**Background**
People who have lost a hand below the elbow are fitted in stages. Before the final socket is made, they wear a trial one for some weeks, with the working hand on it. Prosthetic clinics need such a set: a left myoelectric hand in a small adult size, with powered fingers and thumb, on a clear test socket worn on the forearm.

**Goals**
- Each finger stops by itself against an uneven object. The thumb meets the fingertips or the side of the index finger.
- Tripod grip of 36 N. A static load of 45 kg carried in hooked fingers.
- Full closing in 1.5 s or less. Takes hold of a bottle 80 mm across.
- A charge lasts 8 hours with 300 grasps. The wearer changes the battery with the other hand, without tools.

**Constraints**
- Two skin electrodes, 27 x 18 x 10 mm, give the signals. The fitter must see the skin through the socket, which holds on the arm without a harness.
- The hand locks into the common quick-disconnect wrist: three M3 screws on a 20 mm circle on its side; an insert threaded M36 x 1 on the forearm's.
- Wrist face to fingertip 185 mm at most; palm 80 mm wide at most, without the thumb.
- Whole set, with battery, 900 g at most.
- A fingertip takes 40 N sideways. A hard knock may break only a cheap part that the clinic can replace.
- Daily wear: dust, crumbs and sweat, but no washing.
- 200 sets a year of this size and side. Making cost 4,500 euros a set; tooling 15,000 euros in all.
- The maker is a small prosthetics firm with machining, sheet work, plastics forming and 3D printing. Foundries, moulders, forges, gear cutters, spring makers, electronics assemblers and finishers supply it.

The designer's answer:

**What the loads ask**

Three loads set the sizes. The 45 kg hook load gives each finger 110 N. With the handle 20 mm out from the knuckle, that is 2.2 N m. The tripod grip puts 36 N on the thumb and 18 N on each of two fingertips. A sideways push of 40 N at the middle fingertip, 78 mm from its knuckle, is 3.1 N m.

Small motors can't hold 2.2 N m all day, so the mechanism must hold it with the motors off.

**Where the motors go**

Separate stopping asks for a motor per finger. A 10 mm motor with gearhead and encoder is 36 mm long. The short finger's first segment is 31 mm between axles, so the motor can't lie in it. Motors in the forearm would need tendons through a wrist that turns 170 degrees each way and comes off. They go in the palm.

The little finger's knuckle is 79 mm from the wrist face. Push rod, screw and bearings reach about 60 mm behind the knuckle, and a motor in line would make that about 96 mm. I fold each motor back under its screw, 9.75 mm away, and join them with spur gears of 23 and 42 teeth.

The fifth motor lies in the thumb. The wearer swings the thumb by hand between two stops 68 degrees apart, held by a sprung detent. A sixth motor would add mass, and only 10 mm is free at the swing shaft.

**A screw that holds the bag**

An M3 x 0.5 lead screw locks itself. A ball screw would lose less to friction, but the hook load would drive it back and each finger would need a brake.

At its 1.1 A limit the motor gives 5.1 mN m. Through 4:1, 42:23 and the screw, at 28% efficiency, the rod pulls 131 N. It runs at 17 mm/s, so the 21 mm stroke takes 1.2 s. A 16:1 gearhead would pull nearly four times as hard, but take almost 5 s.

The drive's lever at the knuckle is 11.2 mm at its smallest. The hook load then pulls the rod with 2.2 N m / 11.2 mm = 196 N. A thrust ball bearing rated at 590 N takes it. A bronze insert in the aluminium rod runs on the screw and can be changed.

**Fingers that curl and give way**

A cross link from the knuckle block bends the middle joint as the knuckle turns, which saves a second motor. The knuckle axes are rolled from +4 to -20 degrees, so the fingers converge as they close. All four knuckle blocks are alike; the chassis gives the angles.

A brass link in two halves joins rod and finger. A 2.5 mm PEEK pin holds the halves together and shears at a pull of 490 N: 2.5 times the hook load's pull, and below the bearing's rating. A new pin is pushed in with pliers. The pin lies 1.2 mm off the line of pull, so a push folds the link. With a curved slot in the finger, this lets a knock close an open finger while its screw stands still. A spiral spring brings the finger back.

The first segments are cast in stainless steel 316, because channel, web and thin cheeks come in one piece. Their running faces are milled and their bores reamed. The fingertips have 7075 cores for the load, nylon shells for the form and rubber pads for the grip.

**Thumb**

The pinch runs along the thumb's tip, about 45 mm from its flexion axis: 36 N x 45 mm = 1.6 N m. The thumb's 16:1 drive gives 265 N on 11 mm, or 2.9 N m, and closes 45 degrees in 1.2 s. A link curls the tip. A silicone gaiter with folds closes the thumb's root.

**Chassis and covers within the tooling money**

The chassis is milled from 7075. It holds the four drive beds, the knuckle seats and the thumb's shaft in one piece, and needs no die.

There are 17 different stiff nylon pieces. Spread over them, the whole tooling budget is 880 euros each, less than an injection mould costs. They are printed from nylon powder, and those that show are painted. Tools are left for the castings and the rubber parts. The flat links are cut from sheet.

**Socket and forearm**

The socket narrows inside from 77 to 59 mm above the elbow's condyles, and so hangs on the arm. Sheet drawn over a plaster limb model is locked on by that narrowing until the plaster is broken out. Instead, a PETG tube is blown into a split mould, which opens. The material stays clear, with up to 2.5 mm of wall. A nylon shell joins it to an aluminium ring that takes the wrist's insert.

The 7.4 V, 1,300 mAh pack slides into a box on the forearm and plugs itself in. A strap's flap carries the rubber plug that shuts the box. A polyester tab, glued to the pack, lies folded behind the plug; the wearer pulls the pack out by it.

**Wires**

Five motors at 1.1 A and the board draw 5.6 A at most, behind a 6.3 A fuse. Supply and two signals cross the turning wrist in a four-band coaxial connector. A keyhole in wrist plate and chassis passes its 12 x 2 mm plug, and a printed guard keeps the wires off the gears. The thumb's lead has a loop inside the gaiter.

**Assembly and service**

Fingers and drives are built on the bench and fitted lane by lane, index first. Back cover, board, thumb bracket and wrist follow. The palm cover clips on, then the thumb and gaiter go on. Once gaiter and thumb are off, the palm cover comes off again for access to drives and board. The wrist's insert and plug come out at the hand's end of the forearm. Once the strap is peeled off and the silicone at the rim is cut, four screws free the battery box, with fuse and switch.

**Check against the brief**

- Separate stopping, two thumb positions: met. Each finger has its own motor, and the thumb, swung to 82 or 14 degrees, reaches the fingertips or the index finger's side.
- Tripod 36 N: to be tested. With the coupled joint, each fingertip needs 18 N x 100 mm = 1.8 N m, and its drive gives 131 N x 13.9 mm = 1.8 N m at the current limit. There is no margin, so the current limit or the gear ratio must rise before release, and motor heat, supply current and closing time be worked out again. The pinch is tip to tip, not pad to pad.
- Hook 45 kg: to be tested, as a static load in hooked fingers only. The motors can't lift it. Across open fingers it would bring the chassis near yield, by estimate. The wearer must be warned of that, and the stress worked out.
- Closing: to be tested. At 7.4 V it takes 21 mm / 17 mm/s = 1.2 s of 1.5 s, without load. At 3 V a cell that becomes 1.5 s, so the controller must cut off at a higher voltage.
- Bottle: met; the opening is about 95 mm for 80 mm.
- Charge: to be tested. The board takes 60 mA x 8 h = 480 mAh, which leaves 9.8 A s for each grasp.
- Battery change by hand: to be tested. The pack ends 3.6 mm inside its sleeve, held by its connector, where fingers can't grip it. Its tab unfolds to 14 mm from the pack's end, and so stands 14 - 3.6 = 10.4 mm out of the box. Whether one hand can free the connector with it has to be tested.
- Electrodes, wrist: met, with 27 x 18 mm windows, three M3 screws on a 20 mm circle and an M36 x 1 insert. The hold on the arm is to be tested on each wearer.
- Skin in view: missed in part. The socket and the tape are clear, but the painted shell hides the last 80 mm of the limb. Before release the shell must be clear too, its strength and mould cost still to be worked out. The fitter checks the skin under the battery box before the box goes on.
- Length about 167 mm of 185, palm 72 mm of 80: met.
- Mass: to be weighed. The set comes to about 790 g, or 850 g if the socket keeps its full wall. A clear shell adds about 18 g, with some 69 cm³ of PETG at 1.27 g/cm³ in place of nylon at 1.01, and leaves only 32 g.
- Sideways 40 N: to be tested. The knuckle bushes see about 51 MPa of 250, but the 3 mm axle bends at about 240 MPa, and so is turned from cold-drawn bar. Its wall beside the thread is only 0.49 mm.
- Knock: missed, as no stop catches an open finger once its pin has gone. The pin can go at about 45 N on the end of an open fingertip, so the wearer mustn't lean on open fingers. People do so to stand up, and could fall: before release, a stop at each knuckle must be added to catch the finger just past its open position when the pin goes. What stop, cross link and the one M2.5 screw that holds each knuckle block then bear, in a lean or a knock, has to be worked out and tested.
- Dust and sweat: to be tested. The finger links lie open and need grease. Chassis, knuckle blocks, drive housings and several other parts are bare 7075 against stainless steel, and must be anodised.
- Cost and tooling: not costed. Printed covers, cut links and common knuckle blocks serve them. Both must be added up before release, with a split mould for each wearer's socket.

Running play also lets the thumb's tip rock sideways by an estimated 1.2 to 1.5 mm.

The model doesn't show the changes needed before release: it still has the painted shell, the bare 7075 and the present current limit and gear ratio, and lacks the knuckle stops.

design.py (build123d, millimetres) builds the pieces and their assembly, and ends with product, the parts list, where each made piece names the folder of its shop programs. Its other words: bodies: what moves as one, the first standing still; joins: how the copies of a body hold; joints: a tree, each at 0 in the pose drawn; stops: copies that meet at the end of a range; loops: pins that close a linkage; couples: gears, screws, belts and cables; followers: pushed along until they touch; springs: their two ends; cables: drawn only; order: each copy with the way it comes from, and how far; show: about six seconds of the product at work; stands: false if it is held, hung or bolted down; mounted: what a wall, door or bench holds; slings: cloth or cord fast to two bodies; bends: pressed aside as the other moves; yearly: how many are made in a year; spec: the ratings, loads, sizes and flows of such a product; drives: what moves each axis; tools: tool points with their payload; tolerances: datums, sizes and fits that matter, by piece. Part 1 of 4:

FILE: design.py
"""Left five-motor myoelectric hand, small size, on a forearm test socket."""
import cmath
import math
from functools import cache

from build123d import *


# The hand's frame: X from the wrist plate to the fingertips, Y toward the thumb, Z out of the palm.
WRIST_HEIGHT, HEADING, PRONATION = 42.1, -45, 16
HAND = Pos(0, 0, WRIST_HEIGHT) * Rot(Z=HEADING) * Rot(Y=-PRONATION) * Location(Plane((0, 0, 0), x_dir=(0, -1, 0), z_dir=(-1, 0, 0)))

# ---- Fingers. A finger's frame stands on its knuckle axis: x along its drive, z toward the palm.
SHORT, LONG = 31, 36                    # proximal segments, axle to axle
SHORT_BEND, RING_BEND, LONG_BEND = 15, 21, 25  # middle joint to the fixed bend
TIP_BEND, TIP_LENGTH = 30, 19
POSE = 5                                # knuckle angle as drawn
FINGERS = {  # knuckle, roll, splay, proximal, distal, flexion as drawn
    "index": ((87, 22, -14), 4, 1, SHORT, LONG_BEND, POSE),
    "middle": ((89, 3.5, -16), -4, -2, LONG, LONG_BEND, POSE),
    "ring": ((85, -15, -11.5), -13, -6, LONG, RING_BEND, POSE),
    "little": ((79, -32, -3), -20, -9, SHORT, SHORT_BEND, POSE)}
OPEN, SHUT, STRETCH = -5, 85, 0         # knuckle travel; the middle joint when fully open
AXLE_D, PIN_D, LINK_PIN_D, CRANK_PIN_D, RIVET_D = 3, 1.5, 2, 2.5, 2.5
RUN, SLIP = 0.04, 0.02                  # running play, and the play of an axle in its seats
DOWEL_PRESS, RIVET_PRESS, TIGHT, IN_NYLON = 0.015, 0.04, 0.02, 0.03  # interferences
FINGER_HALF, WAIST_HALF, CHANNEL_HALF, WEB_Z, CHEEK_EDGE = 6.8, 5.7, 4.15, -2.7, 0.4
KNUCKLE_HALF, KNUCKLE_ROOM, KNUCKLE_EDGE, CROSS_T, CROSS_SLOT, LINK_T, LINK_SLOT = 3.2, 4.7, 2, 2, 2.4, 1.5, 2
KNUCKLE_SAW, KNUCKLE_SAW_AT, KNUCKLE_SAW_LEAN = 16, 11 - 4.5j, 14  # the cross link's slot runs out before the back of the knuckle
WEB_START, WEB_NOTCH, WEB_SHORT = 9.6, 17.5, 5.8  # the web begins past the knuckle, and ends short of the middle joint
JOINT_ROOM, ROOM_CORNER = 4.25, 2       # the cheeks' running faces are milled, and leave both joints end play under the axle screws
ANCHOR, CRANK = 6.4 - 4.3j, 4 + 6j      # cross link pins (x + zj) in knuckle block and distal core: the link keeps an arm of 4.3 or more
DRIVE_PIN, SLOT_MID, SLOT_END, SLOT_W = 11 + 9.5j, 14.6 + 8.2j, 17.3 + 5.8j, 2.1
DRIVE_LINK, FOLD_AT, EYE_R, FOLD_R = 14, 8 + 1.2j, 1.9, 2.2  # the rivet lies off the line of pull, so that a push folds the link at any friction up to 0.5
BRIDGE_X, BRIDGE_END, BRIDGE_Z = 4.1, 5.5, 1.8  # the outer link's bridge lies on the inner link's back
DRIVE_LINK_HALF, TONGUE_HALF, FORK_HALF, FORK_END = 2.25, 1, 1.05, 12.5
HEAD_HALF = CHANNEL_HALF - 0.25         # the link's head fills the channel, whose cheek backs it while its pin is pressed
PLAIN_D, PLAIN_L, PLAIN_FLANGE, PLAIN_T, FLANGE_SEAT, FLANGE_Y = 4.5, 4, 7, 0.75, 7.1, 4.55  # flanged plain bushes ISO 3547
BUSH_D, BUSH_HALF, WINDOW = 4.4, 4, (1, 4.4)  # the thumb tip's bush
ARBOR_D, ARBOR_HALF, REBATE_FLOOR = 5.6, 4.08, 1.55  # the middle joint's bronze bearing, and the spring's arbor
EAR_HALF, HUB_R, CORE_HEAD, BLADE_HALF, BLADE_END = 4, 4.9, 8, 1.25, 11  # a metal core carries the fingertip's load
GAP_HALF, ROOM_D, ROOM_WAY, EYE_ROOM, EYE_WAY = 3.1, 25, 32, 2.5, -35  # the core's slots for the spring and the cross link's eye
FINGER_AXLE, THUMB_AXLE = 5.7, 6.7      # half lengths
SPRING_T, SPRING_W, SPRING_R, SPRING_STEP, SPRING_ARCS = 0.25, 6, 3.05, 0.18, 9  # a spiral of half turns
SPRING_EYE = 2                          # the first half turns are a tight eye, which holds the hook down in the arbor's rebate
SPRING_START, HOOK_R, SPRING_TABS, SPRING_LEG = 54, 4 * SPRING_T, (0.25, 0.6), 4.4
PAD_AT, PAD = (10.6, 1.3), (18, 9.2, 3)  # the rubber runs over the ends of the tips
PINCH_LEAN, PINCH_AT = 47, 7            # a flat on its end lies parallel to the thumb's end in the tripod grip
HALF_SCREW_SEAT, CORE_SCREW_SEAT, CORE_SCREW_HOLE, SINK_D, SUNK, LEAD_IN = 2, 2.7, 1.5, 4.52, 0.9, 0.3

# ---- Finger drives
ROD_Z, ROD_BORE, ROD_D, ROD_NOSE, ROD_TAIL, ROD_FLOOR = 12.7, 6.2, 6.12, 2.2, 26.5, 3.3  # the rod's bore is blind: it holds the grease and keeps grit out
FORK_DEPTH, FORK_SLANT = 2.05, 20       # toward the palm the fork's floor leans back, for the folded link
NUT_D, NUT_HEAD, NUT_FLATS, NUT_THREAD, NUT_PITCH, NUT_SHANK, NUT_RUNOUT = 5.8, 2, 5, 4.5, 0.5, 4, 1  # a bronze insert in the rod's tail runs on the screw
KEY_X, KEY, KEY_L, ROD_FLAT = -22.5, 2, 8, 2.35  # a key DIN 6885 lies across a flat of the rod: its guide and its homing stop
KEY_Z = ROD_Z - ROD_FLAT - RUN
MODULE, PINION_TEETH, WHEEL_TEETH, GEAR_W, TOOTH_W, GEAR_HUB, GEAR_X, BACKLASH = 0.3, 23, 42, 2.6, 1.8, 5.5, -63.2, 0.03
HUB_BEHIND = ("middle", "little")       # these gears are turned over, so that neighbours' teeth run in different planes
MOTOR_Z = ROD_Z - MODULE * (PINION_TEETH + WHEEL_TEETH) / 2
MOTOR_D, MOTOR_L, NOSE_D, NOSE_PITCH, SHAFT_D, SHAFT_FLAT = 10, 36, 6, 0.5, 2, 0.8
LEAD, SCREW_TIP, JOURNAL_D, WHEEL_FLAT = 0.5, -26, 2.99, 1.2
FLANGE_X, END_FLOAT = -55.85, 0.2       # a flanged plain bush carries the wheel and takes the push
THRUST_D, THRUST_W, THRUST_SEAT, SPIGOT_L = 8, 3.5, 8.1, 0.5  # a thrust ball bearing F3-8M takes the pull
COLLAR_D, COLLAR_T = 5.8, 0.8           # the screw's collar lies between the two
CLIP_GROOVE, CLIP_T, STUB_L = 2.3, 0.6, 1.3  # DIN 6799 2.3 behind the wheel
MOUTH_X, MOUTH_HALF, MOUTH_Z = -20.2, 2.55, 9.9  # the housing's mouth is open for the drive link
BED_Z, HOUSING_TOP, HOUSING_HALF, TUBE_HALF, TUBE_Z, FOOT_HALF = -2.5, 17.4, 5.8, 4.2, 8.1, 3
HOUSING_FRONT, HOUSING_REAR, FOOT_REAR, PLATE_T, HOUSING_CHAMFER = -12, -55.5, -15.8, 3.5, 2
PLATE_SCREWS, PLATE_HALF = [(-4.4, 9.5), (4.4, 9.5)], 5
BED_SCREWS, HEAD_WAY = (-13.9 - 5.2j, HOUSING_REAR - PLATE_T / 2 - 5.6j), 4.8  # the heads' places, and their counterbore

# ---- Chassis
WALL_FRONT, WALL_REAR, WALL_ENDS, WALL_TOP = -3.9, -9, -11.3, 7.4  # the knuckle wall, in each finger's frame; it is deeper at its ends
SEAT_HALF, SEAT_Z, TONGUE_TOP, KNUCKLE_SCREW_X = 2.6, 1.5, 6, -6.7
FOOT_X, FOOT_FACE, FOOT_D = 4, 9.5, 36
NECK_X, KEEL_X, SHOULDER_R = 13.5, 17, 20.3  # a shoulder leads from the round neck into the beds
POST_X, POST_END, POST_TOP, POST_STEP, RIB_Z = 19.5, 23.3, 7.5, 10, -1.5
BACK_Z, KEEL_Z, KEEL_END, NECK_Z, CORNER = -20.8, -22.2, 64, -7.5, 3.2
EDGE_STEPS, FLANK_ROLL, FLANK_STEPS = [(15, -20.6), (21, -19)], -25, [(10, -22), (KEEL_END, -21.1)]  # the back follows its cover: steps on the thumb's side, a slope on the other
BAND = [(74.5, 38, -17), (76.7, 18, -23), (77.9, 2, -23), (74, -16, -20), (68.2, -33, -12), (64.5, -42, -5)]  # rear edge of the knuckle band
BAND_FRONT = [(81.6, 38), (82.7, 24), (83.6, 6), (81.6, -8), (75.8, -25), (71, -46)]  # its front, a curve from knuckle to knuckle
BAND_ROLL = [(7, 0), (5, 0.3), (3.2, 0.8), (1.8, 1.4), (0.8, 2.2), (0.2, 3.1), (-0.1, 4)]  # it rolls down to the front: distance from there, depth under the covers
RIB_TOP, ROOT_TOPS = -8.2, {"index": -8.5, "middle": -7.6, "ring": -8.3, "little": -8.5}  # each knuckle's back runs on over the band, to the cover
ROOT_FLARE = [(0, 0), (1, 0.3), (2.2, 1), (4, 2.2), (8.2, 3.6)]  # and spreads into it: distance behind the knuckle block, gain on each side
WRIST_SCREWS = [cmath.rect(10, math.radians(a)) for a in (65, 185, 305)]  # y + zj
LEAD_HOLE, LEAD_HOLE_D, PLUG_WAY, SOCKET_D = -3 + 1j, 4.5, (3, 15), 13  # a keyhole lets the wrist lead's 12 x 2 plug through
GUARD_SCREW, GUARD_Y, GUARD_X, GUARD_END, GUARD_Z, GUARD_T = 13.5 - 6.8j, (-10.7, -2.6), 19.7, 26.2, 7, 1.1
GUARD_CLIP = Pos(23.2, -9.1, GUARD_Z + GUARD_T) * Rot(Z=-22)
COVER_SCREW_X, PALM_FEET, BACK_SCREWS = 7, (165, 5), (225, 335)  # degrees round the foot
COVER_SCREW_R, BACK_BOSS, BACK_SEAT, BACK_PILOT = 20, 48 + 12.6j, -19.8, -25.2  # the back cover's third screw goes in from inside
BOARD_Z, BOARD_T, BOARD_SCREWS, PILLAR_L = 5.7, 1, [(21.6, 12.3), (56, 13.3)], 23
BOARD = [(19.7, 10.3, 0.5), (26.5, 10.3, 1), (26.5, -6, 1), (63, -6, 1), (63, 21.5, 1), (19.7, 21.5, 2)]
SOCKETS = {"wrist": (34.1, -1.2, 0), "index": (60.6, 15.3, 90), "middle": (60.6, 5.8, 90), "ring": (54.2, -3.6, 0),  # place and turn on the board
           "little": (45.6, -3.6, 0), "thumb": (38.4, 19, 180), "switch": (60.6, -2.6, 90)}

# ---- Thumb. The swing frame has x along the hand and -z outward; the thumb's own stands on its flexion axis.
SWING_AT, LATERAL, OPPOSED = (0, 7, 4), 14, 82
PIVOT, THUMB_OPEN, THUMB_DRAWN, THUMB_GRIPS = 17 - 23j, 45, 41, 18
THUMB_AXIS, SHELL_AXIS, TIP_JOINT, TIP_CRANK, TIP_DRAWN = -11, -8.5, 66 - 11.5j, 6 + 7j, 23
THUMB_ANCHOR, BRACKET_HALF, BRACKET_GAP, GAP_Z = -3.7j, 5, 1.8, -20.5
RAIL_IN, BLOCK_X, BLOCK_END, BARREL_D, TRUNNION_D = 5.2, 9.7, 12.7, 5, 3.5
DETENT_R, DETENT_SEATS, DIMPLE_D, DETENT_T, MAGNET_R = 8, (LATERAL - 2, OPPOSED + 2), 3.8, 1, 14  # the seats lie past the stops
PLUNGER_D, STEM_D, PLUNGER_PLAY, RAMP, LIFT, PLUNGER_HEAD, PLUNGER_L, STACK = 6.2, 3.2, 0.12, 28, 0.6, 3.2, 8.8, 4.6
ADJUSTER_X, ADJUSTER_Z, TAIL_Y, TAIL_Z, STOP_WALL = 14.5, -4.3, 11.5, -6, (12.3, 16.2)
TAIL_HALF, HUB_RELIEF, RELIEF_AT = 3, 4.2, 142  # beside the tail a flat on the hub clears the corners of the tail's pocket
SHELL_SEAT, SHELL_START, RIM_END, RIM_H = 7.7, 28, 29.2, 0.9  # the rim lies behind the gaiter's cuff
CUFF_X, CUFF_GRIP, VENT_TURN = 32.9, 0.3, -138  # the cuff is drawn as moulded, smaller than the shell
THUMB_MOTOR_L = 42  # motor and encoder, two gear stages and the bearing
VENTS = [(35.8, 3.6, 8.5), (40.1, 3, 9.3), (44.1, 3, 9), (48.1, 3, 7.3), (51.7, 2.2, 5)]  # place, width, length
THUMB_SHELL = [(24, -8.5, 0, 10.2, 10.8, 2.3), (31, -8.5, 0, 10.2, 11, 2.3), (42, -9.1, 0, 10, 11.1, 2.4),
               (52, -9, 0, 9.2, 9.6, 2.8), (62, -9.1, 0, 8.6, 7.5, 3.6), (72, -9.8, 0, 8.6, 6.6, 4)]
THUMB_TIP = [(2, 3.6, 0, 8, 6.6, 2.8), (9, 4, 0, 8.3, 7, 2.7), (16, 3, 0, 8.1, 6.4, 2.5), (22, 1.7, 0, 7.3, 5.1, 2.4),
             (25.5, 1.2, 0, 6, 3.9, 2.5), (27.2, 1, 0, 4.6, 3, 2.6), (28, 1, 0, 3.4, 2.3, 2.8)]
THUMB_PAD = Pos(19.5, 0, 4.8) * Rot(Y=26)
THUMB_SEAT, NAIL_Z = [(14, 14), (11.4, 8.7), (24, 2.6, 2), (25, -5), (32, -5), (32, 14)], -1.8  # the rubber runs round the blunt end, whose flat meets the fingers' pads
THUMB_TIP_SCREWS = [(8 + 0.6j, HALF_SCREW_SEAT), (19 + 0.9j, HALF_SCREW_SEAT)]
GAITER = [((2.4, 25.5), (45, 18), 14, 76, 3.2), ((1.4, 35.5), (41, 24), 12.8, 81, 3.4), ((9.6, 46.5), (37.6, 30), 12.4, 82, 2.6)]  # heel and web (x, reach), half width, swing, fullness
GAITER_FOOT = [(32, 99), (40, 97), (45.5, 88), (48, 72), (48, 54), (45.5, 37), (39, 21), (29, 13),  # x, and degrees about FOOT_CENTRE (y, z)
               (19, 12), (11.5, 14), (7, 28), (5.6, 50), (5.6, 74), (8, 93), (14.5, 99), (23, 99)]
FOOT_CENTRE, GAITER_WALL, RIB_H = (3, -8), 1, 0.5
FOLDS, FOLD_PITCH, FOLD_HOOPS = (5.4, 5.2, 3.6), 5.2, 16  # depths on the little finger's side: 20 mm of slack for the thumb's swing
COLLAR_H, COLLAR_WALL, BEAD_H, BEAD, FOOT_GRIP = 2.4, 1.1, 1.1, 0.6, 0.2  # the foot is stretched over a beaded collar of the palm cover
SWIRLS = [[(33, 29.5, 0.3), (5.5, 38.5, 2.4), (11, 45, 2.4), (33.5, 30.6, 0.3)], [(34.5, 32, 0.3), (14.5, 47, 1.8), (19, 50.5, 1.8), (35.2, 33, 0.3)],
          [(36.6, 34.4, 0.3), (20.6, 52, 0.8), (22.4, 53.4, 0.8), (37.3, 35.2, 0.3)]]  # raised on both flanks (x, reach, radius)

# ---- Palm: twelve points (y, z) round each section, from the little finger's edge over the back to the palm
SKIN = {
    2: [(-18.5, -9.4), (-12.2, -16.8), (-2.9, -20.6), (8.5, -19), (17, -11.9), (20.7, -1.8), (18.4, 9.8), (10.4, 18), (-0.7, 20.6), (-11.6, 17.2), (-18.5, 9.4), (-20.8, 0)],
    12: [(-25.3, -12.2), (-15.8, -19.6), (-4, -23), (10.2, -22.8), (21.7, -16), (27, -3), (23, 10), (12, 17.5), (-1.5, 19.8), (-13.8, 17.3), (-24.3, 11.2), (-26.8, 0)],
    24: [(-29.7, -12.6), (-19, -20.3), (-5, -24.8), (11, -25.1), (25.5, -19), (31.5, -5), (26.5, 8.5), (13, 15), (-3, 17), (-16, 16.3), (-27.3, 12.3), (-31.8, 0)],
    42: [(-33, -10.5), (-22, -19), (-6, -25.3), (12, -26), (28, -20.5), (33.2, -7), (28, 7), (13, 13), (-5, 14.5), (-19, 15.5), (-29, 12.5), (-35.3, 0)],
    60: [(-36.3, -9.5), (-23, -18), (-7, -24.3), (12, -25.6), (29, -21), (33.2, -8), (28.5, 7), (13, 11.7), (-6, 12), (-21, 15.3), (-31, 13.8), (-37.8, 1)],
    77: [(-38, -9), (-24, -16.5), (-7, -22.8), (12, -23.8), (28.5, -20), (32.5, -9), (29, 3.5), (13, 5), (-6, 7), (-22, 15), (-32, 14.5), (-38.5, 2)]}
SKIN[84] = SKIN[77]
COVER_WALL, SEAM_GAP, COVER_LEAN = 1.5, 0.15, 8.5  # the palm cover goes on leaning toward the thumb
BROW = [(71.8, 38), (74.8, 13), (72.7, -7), (67, -26), (60.5, -46)]  # its front edge, which leaves the drive links room to fold
BROW_T, BROW_R, BROW_ROOM = 2, 1.2, 6.7  # it rolls down round the drive housings
PALM_POSTS = {"index": [-22 + 2.2j, -38 + 3.3j], "middle": [-22 - 1j], "ring": [-22 + 0j, -36.5 - 2.2j], "little": [-22 + 0j, -36 + 0j, -53 - 2j]}  # on the drive housings
CLIPS, CLIP_PLACES, CLIP_W, BARB = {"index": 1.4, "little": 0.9}, (-32.5, -40.5), 7, 0.9  # the arms' thickness, and their places along the housings
FIN_X, FIN_T, FIN_Z = -24, 3, 14.5
SEAM = {1: [(-10, -3), (4, -3), (80, -15), (100, -15)],  # (x, z) on the thumb's side; on the other the covers' tabs interlock at the wrist
        -1: [(-10, -0.5), (7.5, -0.5, 2), (8, -9.5, 2), (17.5, -9.5, 2), (19.5, -6, 2), (100, -6)]}
PALM_RIBS = [[(55, -36), (66, -5), (68, 36)], [(50, -35), (61, -5), (63, 36)], [(45, -34), (56, -5), (58, 36)],
             [(40, -33), (51, -5), (53, 36)], [(34.5, -32), (40.5, -20), (44, -8)], [(29, -31), (34.5, -20), (37.5, -11)]]
BUTTON_AT, BUTTON, TAIL_AT = (60, -4), (12, 7.5), (58, -9.7)

# ---- Wrist: the common prosthetic quick-disconnect coupling, 45 mm lamination ring
PLATE_D, PLATE_RIM, PLATE_BOSS_D = 43, 1.4, 39
INSERT_X, FLANGE_T, INSERT_THREAD, INSERT_PITCH, RING_GROOVES = -7.1, 1.5, 36, 1, (5, 12)
PLUG_D, CLIP_X, PLUG_X, PLUG_SEAT = 27, -17.9, -19.2, -21
WRIST_TURN = 170  # each way
BALLS, BALL_D, BALL_R, BALL_X, BALL_LIFT, DETENT_TEETH = 18, 2.5, 15, -11.5, 0.75, 24
COUPLING_D, CAGE_D, COUPLING_L, INSERT_D, RING_D, RING_RIM_D, RING_X, RING_END = 33, 31, 17, 38, 41, 45, -2.5, -22

# ---- Forearm: z runs from the wrist toward the elbow, angles from the thumb's side toward the back of the hand
ARM_IN_HAND = Pos(-3, 0, 0) * Rot(Z=-4.3) * Rot(Y=1) * Location(Plane((0, 0, 0), x_dir=(0, 1, 0), z_dir=(-1, 0, 0)))
ARM = HAND * ARM_IN_HAND
SHELL = [(25, -3), (25.7, 12), (27.8, 26), (32.8, 46), (37.5, 70), (39, 92)]  # radius, z
SHELL_R, SHELL_END, SHELL_WALL, SHELL_X = 39, 120, 2.3, -4
SHELL_NECK = [(22.5, 18), (23.8, 26), (29.2, 46)]  # inside, where the wall is thicker round the keyhole's eye
SOCKET_SEAT, SOCKET_WALL, END_RING_Z = [(35.7, 95), (36.7, SHELL_END)], 2.5, 37
SOCKET_END = [(17.5, 38), (20.7, 41), (25, 46), (28.3, 52), (33.2, 72)]  # a cup over the limb's end, round inside the shell
SOCKET = {  # z: eight radii, from the side of the elbow's crease round by the extensors, the ulna and the flexors
    140: (36.5, 37.5, 38, 38, 37.5, 36, 37.5, 37),
    165: (37, 40, 40, 39, 38.5, 36.5, 40, 39),
    192: (39, 43, 40.5, 38, 39, 36.5, 40.5, 40.5),  # the muscles' bellies, and a ridge for the ulna
    218: (39.5, 42.5, 39.5, 37, 39, 37, 39.5, 40.5),
    238: (42, 42, 40.5, 37, 39, 38, 41.5, 41),    # it flares at the crease, and leaves room for the condyles
    254: (47, 41, 39.5, 37, 39, 38, 40, 41),      # a cup for the elbow's point
    270: (48, 37.5, 32.5, 33, 35, 33, 32.5, 37.5),  # the wings close in above the condyles
    280: (48, 38, 32, 30.5, 31, 30.5, 32, 38),
    292: (49, 42, 36.5, 33, 31, 33, 36.5, 42)}    # and turn out at their rims
BRIM = [(-52, 268), (-30, 262, 14), (-10, 288, 20), (27, 288, 14), (21, 256, 22), (36, 240, 12), (52, 242)]  # trim line (x, z, radius) from behind the elbow to its crease
KEYHOLE_AT, KEYHOLE_Z, KEYHOLE_D, TAPE_Z, TAPE_W, TAPE_T = 66, 38, 22, 98, 19, 0.4
LIMB = Rot(Z=KEYHOLE_AT - 90)  # the socket's frame: x toward the crease, y through the electrodes
ELECTRODE, ELECTRODE_Z, ELECTRODE_R = (10, 18, 27), 207, 35.5  # the standard 27 x 18 electrode
COVER_Z, GAIN = 203, 4 + 218j  # the cover's middle, and its hole (y + zj) over the gain adjuster
DECK_AT, BOX_AT = 15, -47  # the battery box lies on the upper inner side: its deck carries the strap, and its roof covers the pack
DECK, BOX = ARM * Rot(Z=DECK_AT), ARM * Rot(Z=BOX_AT)
DECK_X, NOSE_Z, NOSE_SLOPE, BOX_END, BOX_R, BOX_WALL, BOX_FLOOR, BOX_TOP = 41, 50.4, 45, 146, 7, 1.4, 40.5, 50.6
BOX_SIDES = [(DECK_AT, 0, DECK_X), (DECK_AT + 90, 0, -2.5), (DECK_AT - 30, 0, 51), (BOX_AT, 0, BOX_TOP), (BOX_AT - 90, 0, 20.5)]  # each face's angle round the arm, lean toward the wrist, and distance
NEAR_CHEEK, FAR_CHEEK = (DECK_AT + 90, 42, -34.5), (BOX_AT - 26, 37, 2.5)  # they draw the nose to a point
BATTERY, BATTERY_Z, BAY_HALF, PLUG_T, PLUG_GRIP = (8, 35, 78), 64.4, 18, 4.4, 0.3  # the wrapped pack has 0.7 mm to swell, and 0.5 under its tab
TAB_T, TAB_W, TAB_START = 0.2, 20, 61   # the pack's pull tab begins past the foam pad
BOX_SEATS = [Rot(Z=a) * Pos(x, y, z) * Rot(Y=90) for a, x, y, places in ((DECK_AT, 39, -19, (60, 91)), (BOX_AT - 36, 44.2, 0, (77, 91))) for z in places]  # under the screws' heads
BOX_LUG, BULKHEAD = 1.8, (5.5, 10)  # the wall that holds the connector, from the pack's end
SWITCH, SWITCH_AT, FUSE, FUSE_AT = (7, 14, 9), (-69.3, 12, 0.5), (4, 8.5, 8), (8.5, -27)  # in the far cheek, and under the nose
CONNECTOR, PACK_END = (5.2, 10.2), Pos(43.3, 9, BATTERY_Z)  # an XT30 pair: pushed home, the pack plugs itself in
LEADS_AT, LEADS_OUT, LEADS_IN, LEADS_D = -11, 42, 26, 4.5  # its leads leave the nose under the strap's edge, and go into the shell
STRAP_Y, STRAP_W, STRAP_T, FLAP_R = -14.5, 25, 1, 1.5
TONGUE = [(5.5, 6.3, 20), (27, -6.2, 1.5), (24, -11, 6), (10.5, -18, 6)]  # the strap's end on the nose: from the fold, across the strap, radius
FLAP = [(2, 0, 10), (21, -22, 3), (15, -29, 3)]  # its other end folds down over the plug


# ======== Geometry helpers
def turn(degrees):
    return cmath.rect(1, math.radians(degrees))


def angle(v):
    return math.degrees(cmath.phase(v))


def uv(p):
    return p.real, p.imag


def at(p, flexion=0):
    """A place in the plane of a linkage, turned toward the palm."""
    return Pos(p.real, 0, p.imag) * Rot(Y=-flexion)


def spot(frame, *p):
    return (frame * Pos(*p)).position


def way(frame, *v):
    return spot(frame, *v) - frame.position


def outline(points):
    """A face through corners (u, v) or (u, v, radius)."""
    corners, runs = [complex(*p[:2]) for p in points], []
    for k, (p, c) in enumerate(zip(points, corners)):
        a, b = corners[k - 1] - c, corners[(k + 1) % len(corners)] - c
        a, b, r = a / abs(a), b / abs(b), p[2] if len(p) > 2 else 0
        half = abs(cmath.phase(a / b)) / 2
        runs.append([c + a * r / math.tan(half), c + (a + b) / abs(a + b) * r * (1 / math.sin(half) - 1), c + b * r / math.tan(half)] if r else [c])
    edges = []
    for run, after in zip(runs, runs[1:] + runs[:1]):
        if len(run) == 3:
            edges.append(Edge.make_three_point_arc(*map(uv, run)))
        if abs(after[0] - run[-1]) > 1e-6:
            edges.append(Edge.make_line(uv(run[-1]), uv(after[0])))
    face = Face(Wire(edges))
    return face if face.normal_at().Z > 0 else -face


def oblong(u0, u1, v0, v1, r=0):
    return outline([(u0, v0, r), (u1, v0, r), (u1, v1, r), (u0, v1, r)])


def disc(d, centre=0j):
    return Pos(*uv(centre)) * Face(Wire.make_circle(d / 2))


def arc_slot(a, b, c, width):
    """A slot with round ends along the arc through three points."""
    arc = Edge.make_three_point_arc(a, b, c)
    p, t = [arc @ s for s in (0, 0.5, 1)], [(arc % s) * (width / 2) for s in (0, 0.5, 1)]
    left, right = ([q + Vector(-v.Y, v.X) * s for q, v in zip(p, t)] for s in (1, -1))
    runs = right, (right[2], p[2] + t[2], left[2]), left[::-1], (left[0], p[0] - t[0], right[0])
    return Face(Wire([Edge.make_three_point_arc(*run) for run in runs]))


def along_x(face, x0, x1):
    """The prism of a face drawn in (y, z); along_y takes (x, z), along_z (x, y)."""
    return Solid.extrude(Plane.YZ.offset(x0) * face, (x1 - x0, 0, 0))


def along_y(face, y0, y1):
    return Solid.extrude(Plane.XZ.offset(-y0) * face, (0, y1 - y0, 0))


def along_z(face, z0, z1):
    return Solid.extrude(Plane.XY.offset(z0) * face, (0, 0, z1 - z0))


def across(face, half):
    return along_y(face, -half, half)


def turned(profile):
    """The solid of a profile (radius, z) about Z."""
    return Solid.revolve(Plane.XZ * outline(profile), 360, Axis.Z)


def countersink():
    """For an ISO 10642 M2 head whose top lies at z = 0."""
    return turned([(0, -SINK_D / 2), (SINK_D / 2 + SUNK, SUNK), (0, SUNK)])


def deep_countersink():
    """The same at the floor of a counterbore."""
    return turned([(0, -SINK_D / 2), (SINK_D / 2, 0), (HEAD_WAY / 2, 0), (HEAD_WAY / 2, 5), (0, 5)])


def lead_in(d):
    """The chamfer at the mouth of a bore that goes down from z = 0."""
    return turned([(0, -d / 2 - LEAD_IN), (d / 2 + LEAD_IN + 0.1, 0.1), (0, 0.1)])


def even(rows, count, steps):
    """Rows at even steps, on curves that pass through the given ones and never overshoot them."""
    rates = [[(v - u) / h for u, v in zip(a, b)] for a, b, h in zip(rows, rows[1:], steps)]
    slopes = [rates[0], *([2 * p * q / (p + q) if p * q > 0 else 0 for p, q in zip(a, b)] for a, b in zip(rates, rates[1:])), rates[-1]]
    out = []
    for i in range(count):
        s, k = i * sum(steps) / (count - 1), 0
        while k < len(steps) - 1 and s > steps[k]:
            s, k = s - steps[k], k + 1
        t, h = s / steps[k], steps[k]
        out.append([(1 + 2 * t) * (1 - t) ** 2 * a + t * (1 - t) ** 2 * h * p + t * t * (3 - 2 * t) * b + t * t * (t - 1) * h * q
                    for a, b, p, q in zip(rows[k], rows[k + 1], slopes[k], slopes[k + 1])])
    return out


def hoop(points):
    return Wire([Edge.make_spline([Vector(p) for p in points], periodic=True, parameters=list(range(len(points) + 1)))])


def oval(place, half_y, half_z, fullness):
    """Sixteen points round a section across x: fullness 2 is an ellipse, 4 nearly square."""
    ways = [turn(22.5 * k + 11.25) for k in range(16)]
    rim = [w / (abs(w.real) ** fullness + abs(w.imag) ** fullness) ** (1 / fullness) for w in ways]
    return [spot(place, 0, half_y * w.real, half_z * w.imag) for w in rim]


def sheathed(*runs):
    """The solid inside runs of hoops: each run is lofted, and a straight face joins it to the next. A single point is a tip."""
    faces = [Shell.make_loft([hoop(points) for points in run]).face() for run in runs if len(run) > 1]
    for (*_, a), (b, *_) in zip(runs, runs[1:]):
        if len(a) == len(b):
            faces.append(Face.make_surface_from_curves(hoop(a).edge(), hoop(b).edge()))
        else:
            faces += Shell.make_loft([hoop(max(a, b, key=len)), Vertex(*min(a, b, key=len))], ruled=True).faces()
    return Solid(Shell(faces))


def limb(rows, wall=0, count=24):
    """A smooth solid through rows (x, z, lean, half width, half height, fullness)."""
    steps = [math.hypot(b[0] - a[0], b[1] - a[1], b[3] - a[3]) for a, b in zip(rows, rows[1:])]
    return Solid.make_loft([hoop(oval(at(complex(x, z), lean), w - wall, h - wall, n)) for x, z, lean, w, h, n in even(rows, count, steps)])


def skin_section(x, row, before, after, wall):
    points = [Vector(x, y, z) for y, z in zip(row[::2], row[1::2])]
    inner = []
    for k, p in enumerate(points):
        chord = (points[(k + 1) % 12] - points[k - 1]).normalized()
        inward = Vector(0, -chord.Z, chord.Y)
        slope = inward.dot(Vector(0, after[2 * k + 1] - before[2 * k + 1], after[2 * k + 2] - before[2 * k + 2])) / (after[0] - before[0])
        inner.append(p + inward * wall * math.hypot(1, slope))
    return hoop(inner)


@cache
def skin(wall=0):
    """The palm's outer body, or what lies deeper than wall under it."""
    places = list(SKIN)
    rows = even([[x, *(v for p in SKIN[x] for v in p)] for x in places], 15, [b - a for a, b in zip(places, places[1:])])
    return Solid.make_loft([skin_section(r[0], r[1:], rows[max(k - 1, 0)], rows[min(k + 1, 14)], wall) for k, r in enumerate(rows)])


def swing(degrees):
    return Pos(SWING_AT) * Rot(X=degrees + 90)


# ======== Linkages
def meet(p, r, q, s):
    """Where a link of length r from p meets one of length s from q."""
    d = abs(q - p)
    a = (r * r - s * s + d * d) / (2 * d)
    return p + (q - p) / d * complex(a, math.sqrt(r * r - a * a))


def cross_link_length(length):
    return round(abs((length + CRANK * turn(STRETCH)) * turn(OPEN) - ANCHOR), 1)


def linkage(length, flexion):
    """Middle joint's angle, cross link's angle, place of the nut's pin and drive link's angle."""
    joint, pin = length * turn(flexion), DRIVE_PIN * turn(flexion)
    crank = meet(ANCHOR, cross_link_length(length), joint, abs(CRANK))
    nut = pin.real - math.sqrt(DRIVE_LINK ** 2 - (pin.imag - ROD_Z) ** 2)
    return angle((crank - joint) / CRANK / turn(flexion)), angle(crank - ANCHOR), nut, angle(pin - complex(nut, ROD_Z))


def base(name):
    knuckle, roll, splay = FINGERS[name][:3]
    return Pos(knuckle) * Rot(X=roll) * Rot(Z=splay)


def rolled(name):
    return Rot(X=FINGERS[name][1])


X_WAY, Y_WAY, FLIP = Rot(Y=90), Rot(X=-90), Rot(X=180)  # a round piece's z laid along x, y and -z
SIDES = (Y_WAY, Y_WAY * FLIP)


class Finger:
    """The frames of one finger's links, as drawn."""

    def __init__(self, name):
        self.name, (self.length, self.bend, self.flexion) = name, FINGERS[name][3:]
        self.curl, link, nut, pull = linkage(self.length, self.flexion)
        self.base = HAND * base(name)
        self.proximal = self.base * at(0, self.flexion)
        self.joint = self.proximal * at(self.length)
        self.distal = self.joint * at(0, self.curl)
        self.link = self.base * at(ANCHOR, link)
        self.nut = self.base * Pos(nut, 0, ROD_Z)
        self.pull = self.nut * at(0, pull)
        self.screw = self.base * Pos(GEAR_X, 0, ROD_Z) * X_WAY
        self.rotor = self.base * Pos(GEAR_X, 0, MOTOR_Z) * X_WAY
        self.motor = self.base * Pos(HOUSING_REAR, 0, MOTOR_Z) * X_WAY
        self.fold = self.pull * at(FOLD_AT)
        self.gear = Pos(Z=GEAR_W) * FLIP if name in HUB_BEHIND else Pos()
        self.pad = self.distal * at(self.bend, TIP_BEND) * at(complex(*PAD_AT))


DIGITS = [Finger(name) for name in FINGERS]
FORK = at(PIVOT, -THUMB_GRIPS)  # the bracket's fork stands square to the thumb where it grips
FORK_LEAN = THUMB_DRAWN - THUMB_GRIPS
BRACKET = HAND * swing(OPPOSED)
THUMB_IN_HAND = swing(OPPOSED) * at(PIVOT, -THUMB_DRAWN)
THUMB = HAND * THUMB_IN_HAND
TIP = THUMB * at(TIP_JOINT, TIP_DRAWN)
THUMB_SPAN = TIP_JOINT + TIP_CRANK * turn(TIP_DRAWN) - THUMB_ANCHOR * turn(FORK_LEAN)
THUMB_LINK = THUMB * at(THUMB_ANCHOR * turn(FORK_LEAN), angle(THUMB_SPAN))
BARREL = THUMB * Pos(-THUMB_AXIS * math.tan(math.radians(FORK_LEAN)), 0, THUMB_AXIS)
THUMB_MOTOR = THUMB * Pos(BLOCK_END, 0, THUMB_AXIS) * X_WAY
HUB_X, HUB_END, PLUNGER_X = FOOT_FACE + DETENT_T + 0.1, POST_X - 0.1, FOOT_FACE + DETENT_T - LIFT
STACK_X = PLUNGER_X + PLUNGER_HEAD
FLAT_END = KEY_X - linkage(SHORT, OPEN)[2]
BALL_PLACES = [HAND * X_WAY * Rot(Z=360 / BALLS * k) * Pos(BALL_R, 0, BALL_X) for k in range(BALLS)]
CUT, KEEP = Mode.SUBTRACT, Mode.INTERSECT


# ======== Fingers
def knuckle_profile():
    return outline([(WALL_FRONT, RIB_TOP), (5.3, -7.8, 7), (9, -4.7, 3.5), (7.7, 4.6, 4.5), (1, TONGUE_TOP, 8), (WALL_REAR + 0.2, TONGUE_TOP), (WALL_REAR + 0.2, SEAT_Z), (WALL_FRONT, SEAT_Z)])


def make_knuckle_block():
    """A slim rib with a round back, and a boss on each side for the flanges of its bushes."""
    (u, v), r = uv(KNUCKLE_SAW_AT), KNUCKLE_SAW / 2
    with BuildPart() as part:
        extrude(Plane.XZ * knuckle_profile(), KNUCKLE_HALF, both=True)
        fillet([e for e in part.edges() if abs(abs(e.center().Y) - KNUCKLE_HALF) < 0.01 and e.center().X > WALL_FRONT + 0.1], KNUCKLE_EDGE)
        extrude(Plane.XZ * disc(PLAIN_FLANGE), FLANGE_Y - PLAIN_T, both=True)
        add([along_y(oblong(-12, WALL_FRONT, -9, 9), s * (SEAT_HALF - 0.03), s * 5) for s in (1, -1)], mode=CUT)
        add(at(0, KNUCKLE_SAW_LEAN) * across(oblong(u - r, 30, v - r, 30, r), CROSS_SLOT / 2), mode=CUT)
        for d, centre in ((PLAIN_D, 0j), (PIN_D - DOWEL_PRESS, ANCHOR)):
            extrude(Plane.XZ * disc(d, centre), 5, both=True, mode=CUT)
        add([side * Pos(Z=FLANGE_Y - PLAIN_T) * lead_in(PLAIN_D) for side in SIDES], mode=CUT)
        with Locations((KNUCKLE_SCREW_X, 0, 0)):
            Hole(2.7 / 2)
    return part.part


def proximal_outside(length):
    """The segment's outer form, before its channel is cored."""
    with BuildPart() as part:
        side = outline([(-3.2, -3.2, 3.1), (3, -3.4), (11, -5.4, 12), (length - 9, -5.4, 12), (length + 3.3, -2.9, 3.2), (length + 3.3, 3.3, 3.2),
                        (length - 4.5, 3.4, 6), (17.5, 10, 14), (7.9, 13.3, 2.7), (7.9, 3.2, 1.2), (-3.2, 3.2, 3.1)])
        extrude(Plane.XZ * side, 8, both=True)
        edge = [(-5, FINGER_HALF, 0), (5, FINGER_HALF, 10), (13, WAIST_HALF, 10), (length - 10, WAIST_HALF, 10), (length - 3.5, FINGER_HALF, 8), (length + 5, FINGER_HALF, 0)]
        extrude(outline(edge + [(x, -y, r) for x, y, r in edge[::-1]]), 20, both=True, mode=KEEP)
        crown = outline([(-9, 20), (-9, -1.6), (0, -6.2, 11), (9, -1.6), (9, 20)])
        extrude(Plane.YZ * crown, 50, both=True, mode=KEEP)
        chamfer([e for e in part.edges() if abs(e.center().Y) > KNUCKLE_ROOM and e.bounding_box().min.Z > -0.2], CHEEK_EDGE)
    return part.part


def proximal_channel(length):
    """The room between the cheeks, over a web that is notched for the cross link and has a lip for the return spring."""
    end, (x, z), r = length - WEB_SHORT, uv(spring_lip()), HOOK_R - SLIP
    lip = outline([(x - r, WEB_Z - 1), (x + r, WEB_Z - 1), (x + r, z + r, r), (x - r, z + r, r)])
    with BuildPart() as part:
        extrude(Plane.XZ * outline([(0, WEB_Z), (end, WEB_Z), (end, -9), (length + 6, -9), (length + 6, 16), (0, 16)]), CHANNEL_HALF, both=True)
        extrude(Plane.XZ * oblong(-6, WEB_START, -9, 16), KNUCKLE_ROOM, both=True)
        add(along_z(oblong(end, length + 6, -JOINT_ROOM, JOINT_ROOM, ROOM_CORNER), -9, 16))
        add(along_z(oblong(5, WEB_NOTCH, -1.3, 1.3, 1.2), -9, 0))
        add(at(length) * across(lip, SPRING_W / 2 - 0.1), mode=CUT)
    return part.part


def drive_slot():
    return arc_slot(uv(DRIVE_PIN), uv(SLOT_MID), uv(SLOT_END), SLOT_W)


def proximal(length):
    with BuildPart() as part:
        add(proximal_outside(length))
        add(proximal_channel(length), mode=CUT)
        extrude(Plane.XZ * drive_slot(), 8, both=True, mode=CUT)
        for x in (0, length):
            extrude(Plane.XZ * disc(AXLE_D, x), 8, both=True, mode=CUT)
            add([at(x) * side * Pos(Z=FINGER_HALF) * countersink() for side in SIDES], mode=CUT)
    return part.part


def make_short_proximal():
    return proximal(SHORT)


def make_long_proximal():
    return proximal(LONG)


def distal_screws(bend):
    """The place of each, and the seat of its head: two go through the core."""
    return [(10.4 - 0.7j, CORE_SCREW_SEAT), (bend + (2.5 - 0.8j) * turn(TIP_BEND), CORE_SCREW_SEAT), (bend + (14.5 - 0.9j) * turn(TIP_BEND), HALF_SCREW_SEAT)]


def core_head():
    r = HUB_R
    return outline([(-r, -r, r), (2, -r, r), (4.3, -2.9, 2.1), (CORE_HEAD, -2.9), (CORE_HEAD, 1.8, 4), (5.4, 10.3, 2.6), (-r, 2.5, r)])


def core_blade(bend):
    """It runs round the bend, to the middle of the pad."""
    past = lambda s, z, r: (*uv(bend + complex(s, z) * turn(TIP_BEND)), r)
    return outline([(6.6, -2.9), past(-0.8, -2.9, 6), past(BLADE_END, -2, 1.5), past(BLADE_END, PAD_AT[1], 0), past(0.5, PAD_AT[1], 4), (CORE_HEAD + 3, 2.8, 6), (8.1, 2.8, 2.1), (6.6, 4.6)])


CORE_EYES = [(ARBOR_D - DOWEL_PRESS, 0j), (CRANK_PIN_D, CRANK)]


def core(bend):
    """Hub, crank and blade in one. When the rivet shears, crank and blade are under 350 MPa."""
    with BuildPart() as part:
        extrude(Plane.XZ * core_head(), EAR_HALF, both=True)
        extrude(Plane.XZ * core_blade(bend), BLADE_HALF, both=True)
        add(at(0, ROOM_WAY) * across(disc(ROOM_D, HUB_R - ROOM_D / 2), GAP_HALF), mode=CUT)
        add(at(CRANK, EYE_WAY) * across(oblong(-20, EYE_ROOM, -20, 20), CROSS_SLOT / 2), mode=CUT)
        for d, centre in CORE_EYES + [(CORE_SCREW_HOLE, p) for p, _ in distal_screws(bend)[:2]]:
            extrude(Plane.XZ * disc(d, centre), 8, both=True, mode=CUT)
    return part.part


def make_long_distal_core():
    return core(LONG_BEND)


def make_ring_distal_core():
    return core(RING_BEND)


def make_short_distal_core():
    return core(SHORT_BEND)


@cache
def distal(bend):
    """The shell of middle and end phalanx, with a heel that covers the spring, the core's pocket and the pad's seat."""
    tip = [(4, 0, 5.2, 4.5, 2.5), (10, 0, 5, 4.1, 2.5), (15, 0, 4.8, 3.7, 2.4), (17.2, 0.3, 4.3, 2.9, 2.3), (18.5, 0.7, 3.2, 1.8, 2.2), (TIP_LENGTH, 1, 1.8, 0.7, 2.2)]
    rows = [(0, 0, 0, 5.8, 5.6, 3.2), (8, 0, 0, 5.9, 5.6, 3), (bend - 4, -0.2, 3, 5.3, 4.7, 2.5), (bend, 0, TIP_BEND / 2, 5.5, 5, 2.6)]
    rows += [(*uv(bend + complex(s, z) * turn(TIP_BEND)), TIP_BEND, w, h, n) for s, z, w, h, n in tip]
    with BuildPart() as heel:
        extrude(Plane.XZ * outline([(-2.6, -1), (-2.6, -5.2), (-1.3, -5.8, 5.8), (3, -5.8, 8), (10, -4), (10, -1)]), EAR_HALF, both=True)
        chamfer([e for e in heel.edges() if abs(e.center().Y) > 1 and e.center().Z < -4.5], 0.3)
    with BuildPart() as part:
        add(limb(rows, count=30))
        extrude(Plane.XZ * outline([(-2, -8), (3.9, -8), (3.9, 1.6), (5.6, 3.3), (14, 5.8), (14, 9), (-2, 9)]), 8, both=True, mode=CUT)
        add(heel.part)
        for face, half_width in ((core_head(), EAR_HALF + 0.1), (core_blade(bend), BLADE_HALF)):
            extrude(Plane.XZ * Face(face.outer_wire().offset_2d(0.1, Kind.INTERSECTION)), half_width, both=True, mode=CUT)
        add(at(bend, TIP_BEND) * along_z(oblong(PAD_AT[0] - PAD[0] / 2 - 0.3, 30, -5.8, 5.8, 5), PAD_AT[1], 9), mode=CUT)
    return part.part


def half(whole, screws, side):
    """One half of a fingertip: the cap (side -1) takes the screws' heads, the body their threads."""
    with BuildPart() as part:
        add(whole)
        add(along_y(oblong(-20, 60, -20, 30), 0, side * 20), mode=KEEP)
        for p, seat in screws:
            if side > 0:
                add(along_y(disc(1.1, p), -1, seat + 1.6), mode=CUT)
            else:
                add(along_y(disc(1.6, p), 1, -10), mode=CUT)
                add(along_y(disc(3, p), -seat, -10), mode=CUT)
    return part.part


def make_long_distal_body():
    return half(distal(LONG_BEND), distal_screws(LONG_BEND), 1)


def make_long_distal_cap():
    return half(distal(LONG_BEND), distal_screws(LONG_BEND), -1)


def make_ring_distal_body():
    return half(distal(RING_BEND), distal_screws(RING_BEND), 1)


def make_ring_distal_cap():
    return half(distal(RING_BEND), distal_screws(RING_BEND), -1)


def make_short_distal_body():
    return half(distal(SHORT_BEND), distal_screws(SHORT_BEND), 1)


def make_short_distal_cap():
    return half(distal(SHORT_BEND), distal_screws(SHORT_BEND), -1)


def make_finger_pad():
    length, width, height = PAD
    with BuildPart() as part:
        with BuildSketch():
            RectangleRounded(length, width, 3.8)
        extrude(amount=height)
        fillet(part.edges().group_by(Axis.Z)[-1], 2)
        add(Rot(Y=PINCH_LEAN) * along_z(disc(2 * length), PINCH_AT, length), mode=CUT)
    return part.part


def link_eyes(span):
    return [(PIN_D + RUN, 0), (CRANK_PIN_D + RUN, span)]


def blade(web, span):
    """A flat link with an eye at each end of its web."""
    with BuildSketch() as sketch:
        add(web)
        for d, x in link_eyes(span):
            with Locations((x, 0)):
                Circle(d / 2 + 0.95)
    return sketch.sketch.face()


def cross_blade(span):
    """Deepest at its hump over the spring: 900 N, when the rivet shears, stress it to half its strength."""
    return blade(outline([(0, -1.3), (span - 14, -0.9, 20), (span - 5.8, 0.8, 5), (span - 1, -1), (span + 1, 1.9), (span - 5, 4.6, 7), (span - 16, 1.9, 20), (0, 1.3)]), span)


def thumb_blade(span):
    with BuildSketch() as web:
        with BuildLine():
            FilletPolyline((0, 0), (5.5, 1.5), (45, 0.9), (52, -1.4), (60, -1.4), (span, 0), radius=4)
        trace(line_width=2.3)
    return blade(web.sketch, span)

def flat_link(shape, span, thickness):
    with BuildPart() as part:
        extrude(Plane.XZ * shape(span), thickness / 2, both=True)
        for d, x in link_eyes(span):
            extrude(Plane.XZ * disc(d, x), 2, both=True, mode=CUT)
    return part.part


def make_short_cross_link():
    return flat_link(cross_blade, cross_link_length(SHORT), CROSS_T)


def make_long_cross_link():
    return flat_link(cross_blade, cross_link_length(LONG), CROSS_T)


def make_thumb_link():
    return flat_link(thumb_blade, abs(THUMB_SPAN), LINK_T)


def inner_link_profile():
    x, z = uv(FOLD_AT)
    with BuildSketch() as sketch:
        add(outline([(0, -EYE_R + 0.1), (x / 2, -1, 6), (x, z - FOLD_R + 0.05), (x, BRIDGE_Z), (0, BRIDGE_Z)]))
        add([disc(2 * EYE_R), disc(2 * FOLD_R, FOLD_AT)])
    return sketch.sketch.face()


INNER_EYES, ROOF_Z = [(LINK_PIN_D + RUN, 0j), (RIVET_D + RUN, FOLD_AT)], BRIDGE_Z + SLIP
OUTER_EYES = [(RIVET_D - RIVET_PRESS, FOLD_AT), (LINK_PIN_D - DOWEL_PRESS, DRIVE_LINK)]


def make_inner_drive_link():
    with BuildPart() as part:
        extrude(Plane.XZ * inner_link_profile(), TONGUE_HALF, both=True)
        for d, centre in INNER_EYES:
            extrude(Plane.XZ * disc(d, centre), 2, both=True, mode=CUT)
    return part.part


def make_outer_drive_link():
    """A fork whose bridge lies on the inner link: a knee that is stiff under pull and folds one way only."""
    x, z = uv(FOLD_AT)
    side = outline([(BRIDGE_X, ROOF_Z + 1.1, 0.6), (BRIDGE_X, z + 0.2, 0.5), (x - 1.2, z - FOLD_R, FOLD_R), (DRIVE_LINK + EYE_R, -EYE_R - 0.3, EYE_R),
                    (DRIVE_LINK + EYE_R, EYE_R - 0.3, EYE_R), (x + 0.1, z + FOLD_R + 0.1, 2)])
    with BuildPart() as part:
        extrude(Plane.XZ * side, DRIVE_LINK_HALF, both=True)
        extrude(Plane.XZ * disc(2 * EYE_R - 0.3, DRIVE_LINK), HEAD_HALF, both=True)
        add(along_z(oblong(0, FORK_END, -FORK_HALF, FORK_HALF, 0.8), -3, ROOF_Z), mode=CUT)
        add(along_z(oblong(BRIDGE_END, FORK_END, -FORK_HALF, FORK_HALF, 0.8), 0, 5), mode=CUT)
        for (d, centre), half_width in zip(OUTER_EYES, (DRIVE_LINK_HALF, HEAD_HALF)):
            extrude(Plane.XZ * disc(d, centre), 5, both=True, mode=CUT)
            add(at(centre) * SIDES[1] * Pos(Z=half_width) * lead_in(d), mode=CUT)
    return part.part


def sleeve(outer, bore, z0, z1, edge=0.15, mouth=0.1):
    """A turned tube with broken edges."""
    r, b = outer / 2, bore / 2
    with BuildPart() as part:
        revolve(Plane.XZ * outline([(b, z0 + mouth), (b + mouth, z0), (r - edge, z0), (r, z0 + edge), (r, z1 - edge), (r - edge, z1), (b + mouth, z1), (b, z1 - mouth)]), Axis.Z)
    return part.part


def make_finger_axle():
    """Slides through its bushes without force; its two screws nip the cheeks and then seat on its ends."""
    return sleeve(AXLE_D - SLIP, 2, -FINGER_AXLE, FINGER_AXLE, mouth=0.2)


def make_thumb_axle():
    return sleeve(AXLE_D - SLIP, 2, -THUMB_AXLE, THUMB_AXLE, mouth=0.2)


def bush_window():
    w, h = (v / 2 for v in WINDOW)
    return oblong(-w, w, -h, h, w)


def make_bush():
    """Its window holds grease."""
    with BuildPart() as part:
        add(sleeve(BUSH_D + TIGHT, AXLE_D - SLIP + RUN, -BUSH_HALF, BUSH_HALF))
        extrude(Plane.YZ * bush_window(), BUSH_D, mode=CUT)
    return part.part


HOOK_X = SPRING_R - SPRING_STEP / 2 - SPRING_T / 2 - HOOK_R  # the middle of the inner hook's bend
SPRING_BEND = HOOK_R + SPRING_T / 2
SPRING_RADII = [SPRING_R + (k - 0.5 if k < SPRING_EYE else k) * SPRING_STEP for k in range(SPRING_ARCS)]
SPRING_RUNS = [(SPRING_TABS[0], 0), (SPRING_BEND, -90), *((r, -180) for r in SPRING_RADII),  # length and 0, or radius and angle
               (SPRING_LEG, 0), (SPRING_BEND, 180 - SPRING_START), (SPRING_TABS[1], 0)]
SPRING_ROOT = complex(HOOK_X - SPRING_TABS[0], SPRING_BEND) * turn(SPRING_START)


def make_spring_arbor():
    """A rebate with a rounded edge runs its whole length and takes the spring's inner hook."""
    rebate = outline([(REBATE_FLOOR, 4), (REBATE_FLOOR, HOOK_R), (HOOK_X + HOOK_R, HOOK_R, HOOK_R), (HOOK_X + HOOK_R, -1), (4, -1), (4, 4)])
    with BuildPart() as part:
        add(sleeve(ARBOR_D + TIGHT, AXLE_D - SLIP + RUN, -ARBOR_HALF, ARBOR_HALF))
        extrude(rebate, ARBOR_HALF, both=True, mode=CUT)
    return part.part


def spring_line(aside=0):
    """The points of each straight and arc of the strip, from its inner end."""
    p, heading, runs = SPRING_ROOT, turn(SPRING_START), []
    for size, degrees in SPRING_RUNS:
        centre = p + heading * 1j * math.copysign(size, degrees)
        steps = [(centre + (p - centre) * turn(a), heading * turn(a)) for a in (0, degrees / 2, degrees)] if degrees else [(p, heading), (p + size * heading, heading)]
        runs.append([uv(q + 1j * h * aside) for q, h in steps])
        p, heading = steps[-1]
    return runs


def spring_lip():
    """The middle of the outer hook's bend."""
    return complex(*spring_line(SPRING_BEND)[-2][0])


def make_return_spring():
    """A spiral that winds up as the finger shuts: one end is hooked in the arbor, the other over the lip of the proximal web."""
    left, right = spring_line(SPRING_T / 2), spring_line(-SPRING_T / 2)
    with BuildPart() as part:
        with BuildSketch(Plane.XZ):
            with BuildLine():
                for points in (*left, *right, (left[0][0], right[0][0]), (left[-1][-1], right[-1][-1])):
                    (ThreePointArc if len(points) == 3 else Line)(*points)
            make_face()
        extrude(amount=SPRING_W / 2, both=True)
    return part.part


# ======== Finger drives
def housing_section(half_width, bottom):
    c = HOUSING_CHAMFER
    return [(half_width, bottom), (half_width, HOUSING_TOP - c), (half_width - c, HOUSING_TOP), (c - half_width, HOUSING_TOP), (-half_width, HOUSING_TOP - c), (-half_width, bottom)]


def housing_plan():
    edge = [(HOUSING_REAR, HOUSING_HALF, 0), (-48.5, HOUSING_HALF, 0), (-46, TUBE_HALF, 3.2), (-19, TUBE_HALF, 3.2), (FOOT_REAR - 0.5, HOUSING_HALF, 0), (HOUSING_FRONT, HOUSING_HALF, 0), (WALL_REAR, FOOT_HALF - 0.3, 0)]
    return outline(edge + [(x, -y, r) for x, y, r in edge[::-1]])


def blind(d, depth, core, drilled):
    """A tapped hole going down from z = 0, with its tap drill's point."""
    return turned([(0, 1), (d / 2, 1), (d / 2, -depth), (core / 2, -depth), (core / 2, -drilled), (0, -drilled - 0.18 * core)])


def make_drive_housing():
    with BuildPart() as part:
        add(along_z(housing_plan(), BED_Z, HOUSING_TOP))
        extrude(Plane.YZ * outline(housing_section(HOUSING_HALF, BED_Z)), 70, both=True, mode=KEEP)
        extrude(Plane.XZ * oblong(-70, FOOT_REAR, -9, TUBE_Z), 8, both=True, mode=CUT)
        extrude(Plane.XZ * oblong(HOUSING_FRONT, 0, WALL_TOP, 20), 8, both=True, mode=CUT)
        add(along_x(disc(ROD_BORE, ROD_Z * 1j), -70, 0), mode=CUT)
        add(along_x(disc(THRUST_SEAT, ROD_Z * 1j), -70, GEAR_X + JOURNAL_END), mode=CUT)
        add(along_z(oblong(MOUTH_X, 0, -MOUTH_HALF, MOUTH_HALF, 2.1), MOUTH_Z, 20), mode=CUT)
        add([Pos(HOUSING_REAR, 0, ROD_Z) * X_WAY * FLIP * lead_in(THRUST_SEAT), Pos(HOUSING_FRONT, 0, ROD_Z) * X_WAY * lead_in(ROD_BORE)], mode=CUT)
        add([Pos(HOUSING_REAR, y, z) * X_WAY * FLIP * blind(1.6, 3.5, 1.25, 4.5) for y, z in PLATE_SCREWS], mode=CUT)
        add(Pos(BED_SCREWS[0].real, 0, BED_Z) * FLIP * blind(2, 6.2, 1.6, 7.4), mode=CUT)
        extrude(Plane.XZ * oblong(KEY_X, KEY_X + KEY, 0, KEY_Z), 8, both=True, mode=CUT)
    return part.part


def gear_plate_profile():
    """It is narrower above its screws, beside the neighbour's wheel."""
    edge = [(FOOT_HALF, BED_Z, 0), (HOUSING_HALF, 2, 0), (HOUSING_HALF, 10.4, 0), (PLATE_HALF, 11.9, 2.2), (PLATE_HALF, HOUSING_TOP - 1.2, 0), (HOUSING_HALF - HOUSING_CHAMFER, HOUSING_TOP, 0)]
    return outline(edge + [(-y, z, r) for y, z, r in edge[::-1]])


def make_gear_plate():
    """Its spigot centres it in the thrust bearing's seat."""
    with BuildPart() as part:
        add(along_x(gear_plate_profile(), HOUSING_REAR - PLATE_T, HOUSING_REAR))
        add(along_x(disc(THRUST_SEAT - SLIP, ROD_Z * 1j), HOUSING_REAR, HOUSING_REAR + SPIGOT_L))
        add(along_x(disc(FLANGE_SEAT, ROD_Z * 1j), FLANGE_X - PLAIN_T, 0), mode=CUT)
        for d, centre in [(PLAIN_D, ROD_Z * 1j), (NOSE_D, MOTOR_Z * 1j), *((1.7, complex(*p)) for p in PLATE_SCREWS)]:
            extrude(Plane.YZ * disc(d, centre), 70, both=True, mode=CUT)
        add(Pos(FLANGE_X - PLAIN_T, 0, ROD_Z) * X_WAY * lead_in(PLAIN_D), mode=CUT)
        add(along_z(disc(2, BED_SCREWS[1].real), BED_Z, MOTOR_Z), mode=CUT)
    return part.part


COLLAR_START = FLANGE_X + END_FLOAT - GEAR_X
COLLAR_END = COLLAR_START + COLLAR_T
JOURNAL_END, SCREW_L = COLLAR_END + THRUST_W, SCREW_TIP - GEAR_X


def lead_screw_profile():
    """From the wheel's end: the seat of wheel and bush; then collar, journal and thread."""
    r = JOURNAL_D / 2
    return ([(r - 0.2, -STUB_L), (r, 0.2 - STUB_L), (r, COLLAR_START), (COLLAR_D / 2, COLLAR_START)],
            [(COLLAR_D / 2, COLLAR_END), (r, COLLAR_END), (r, SCREW_L - 0.35), (r - 0.35, SCREW_L)])


def make_lead_screw():
    rear, front = lead_screw_profile()
    with BuildPart() as part:
        revolve(Plane.XZ * outline([(0, -STUB_L), *rear, *front, (0, SCREW_L)]), Axis.Z)
        revolve(Plane.XZ * oblong(CLIP_GROOVE / 2, 2, -CLIP_T - 0.05, 0), Axis.Z, mode=CUT)
        add(along_z(oblong(WHEEL_FLAT, 2, -2, 2), -STUB_L, GEAR_W + 0.05), mode=CUT)
    return part.part


NUT_SEAT = [(NUT_THREAD + 0.1, NUT_RUNOUT + 0.2), (NUT_THREAD, NUT_SHANK + 1.5 * NUT_PITCH), (NUT_THREAD - NUT_PITCH, NUT_SHANK + 3 * NUT_PITCH), (3.2, ROD_TAIL - ROD_FLOOR)]  # diameter, depth
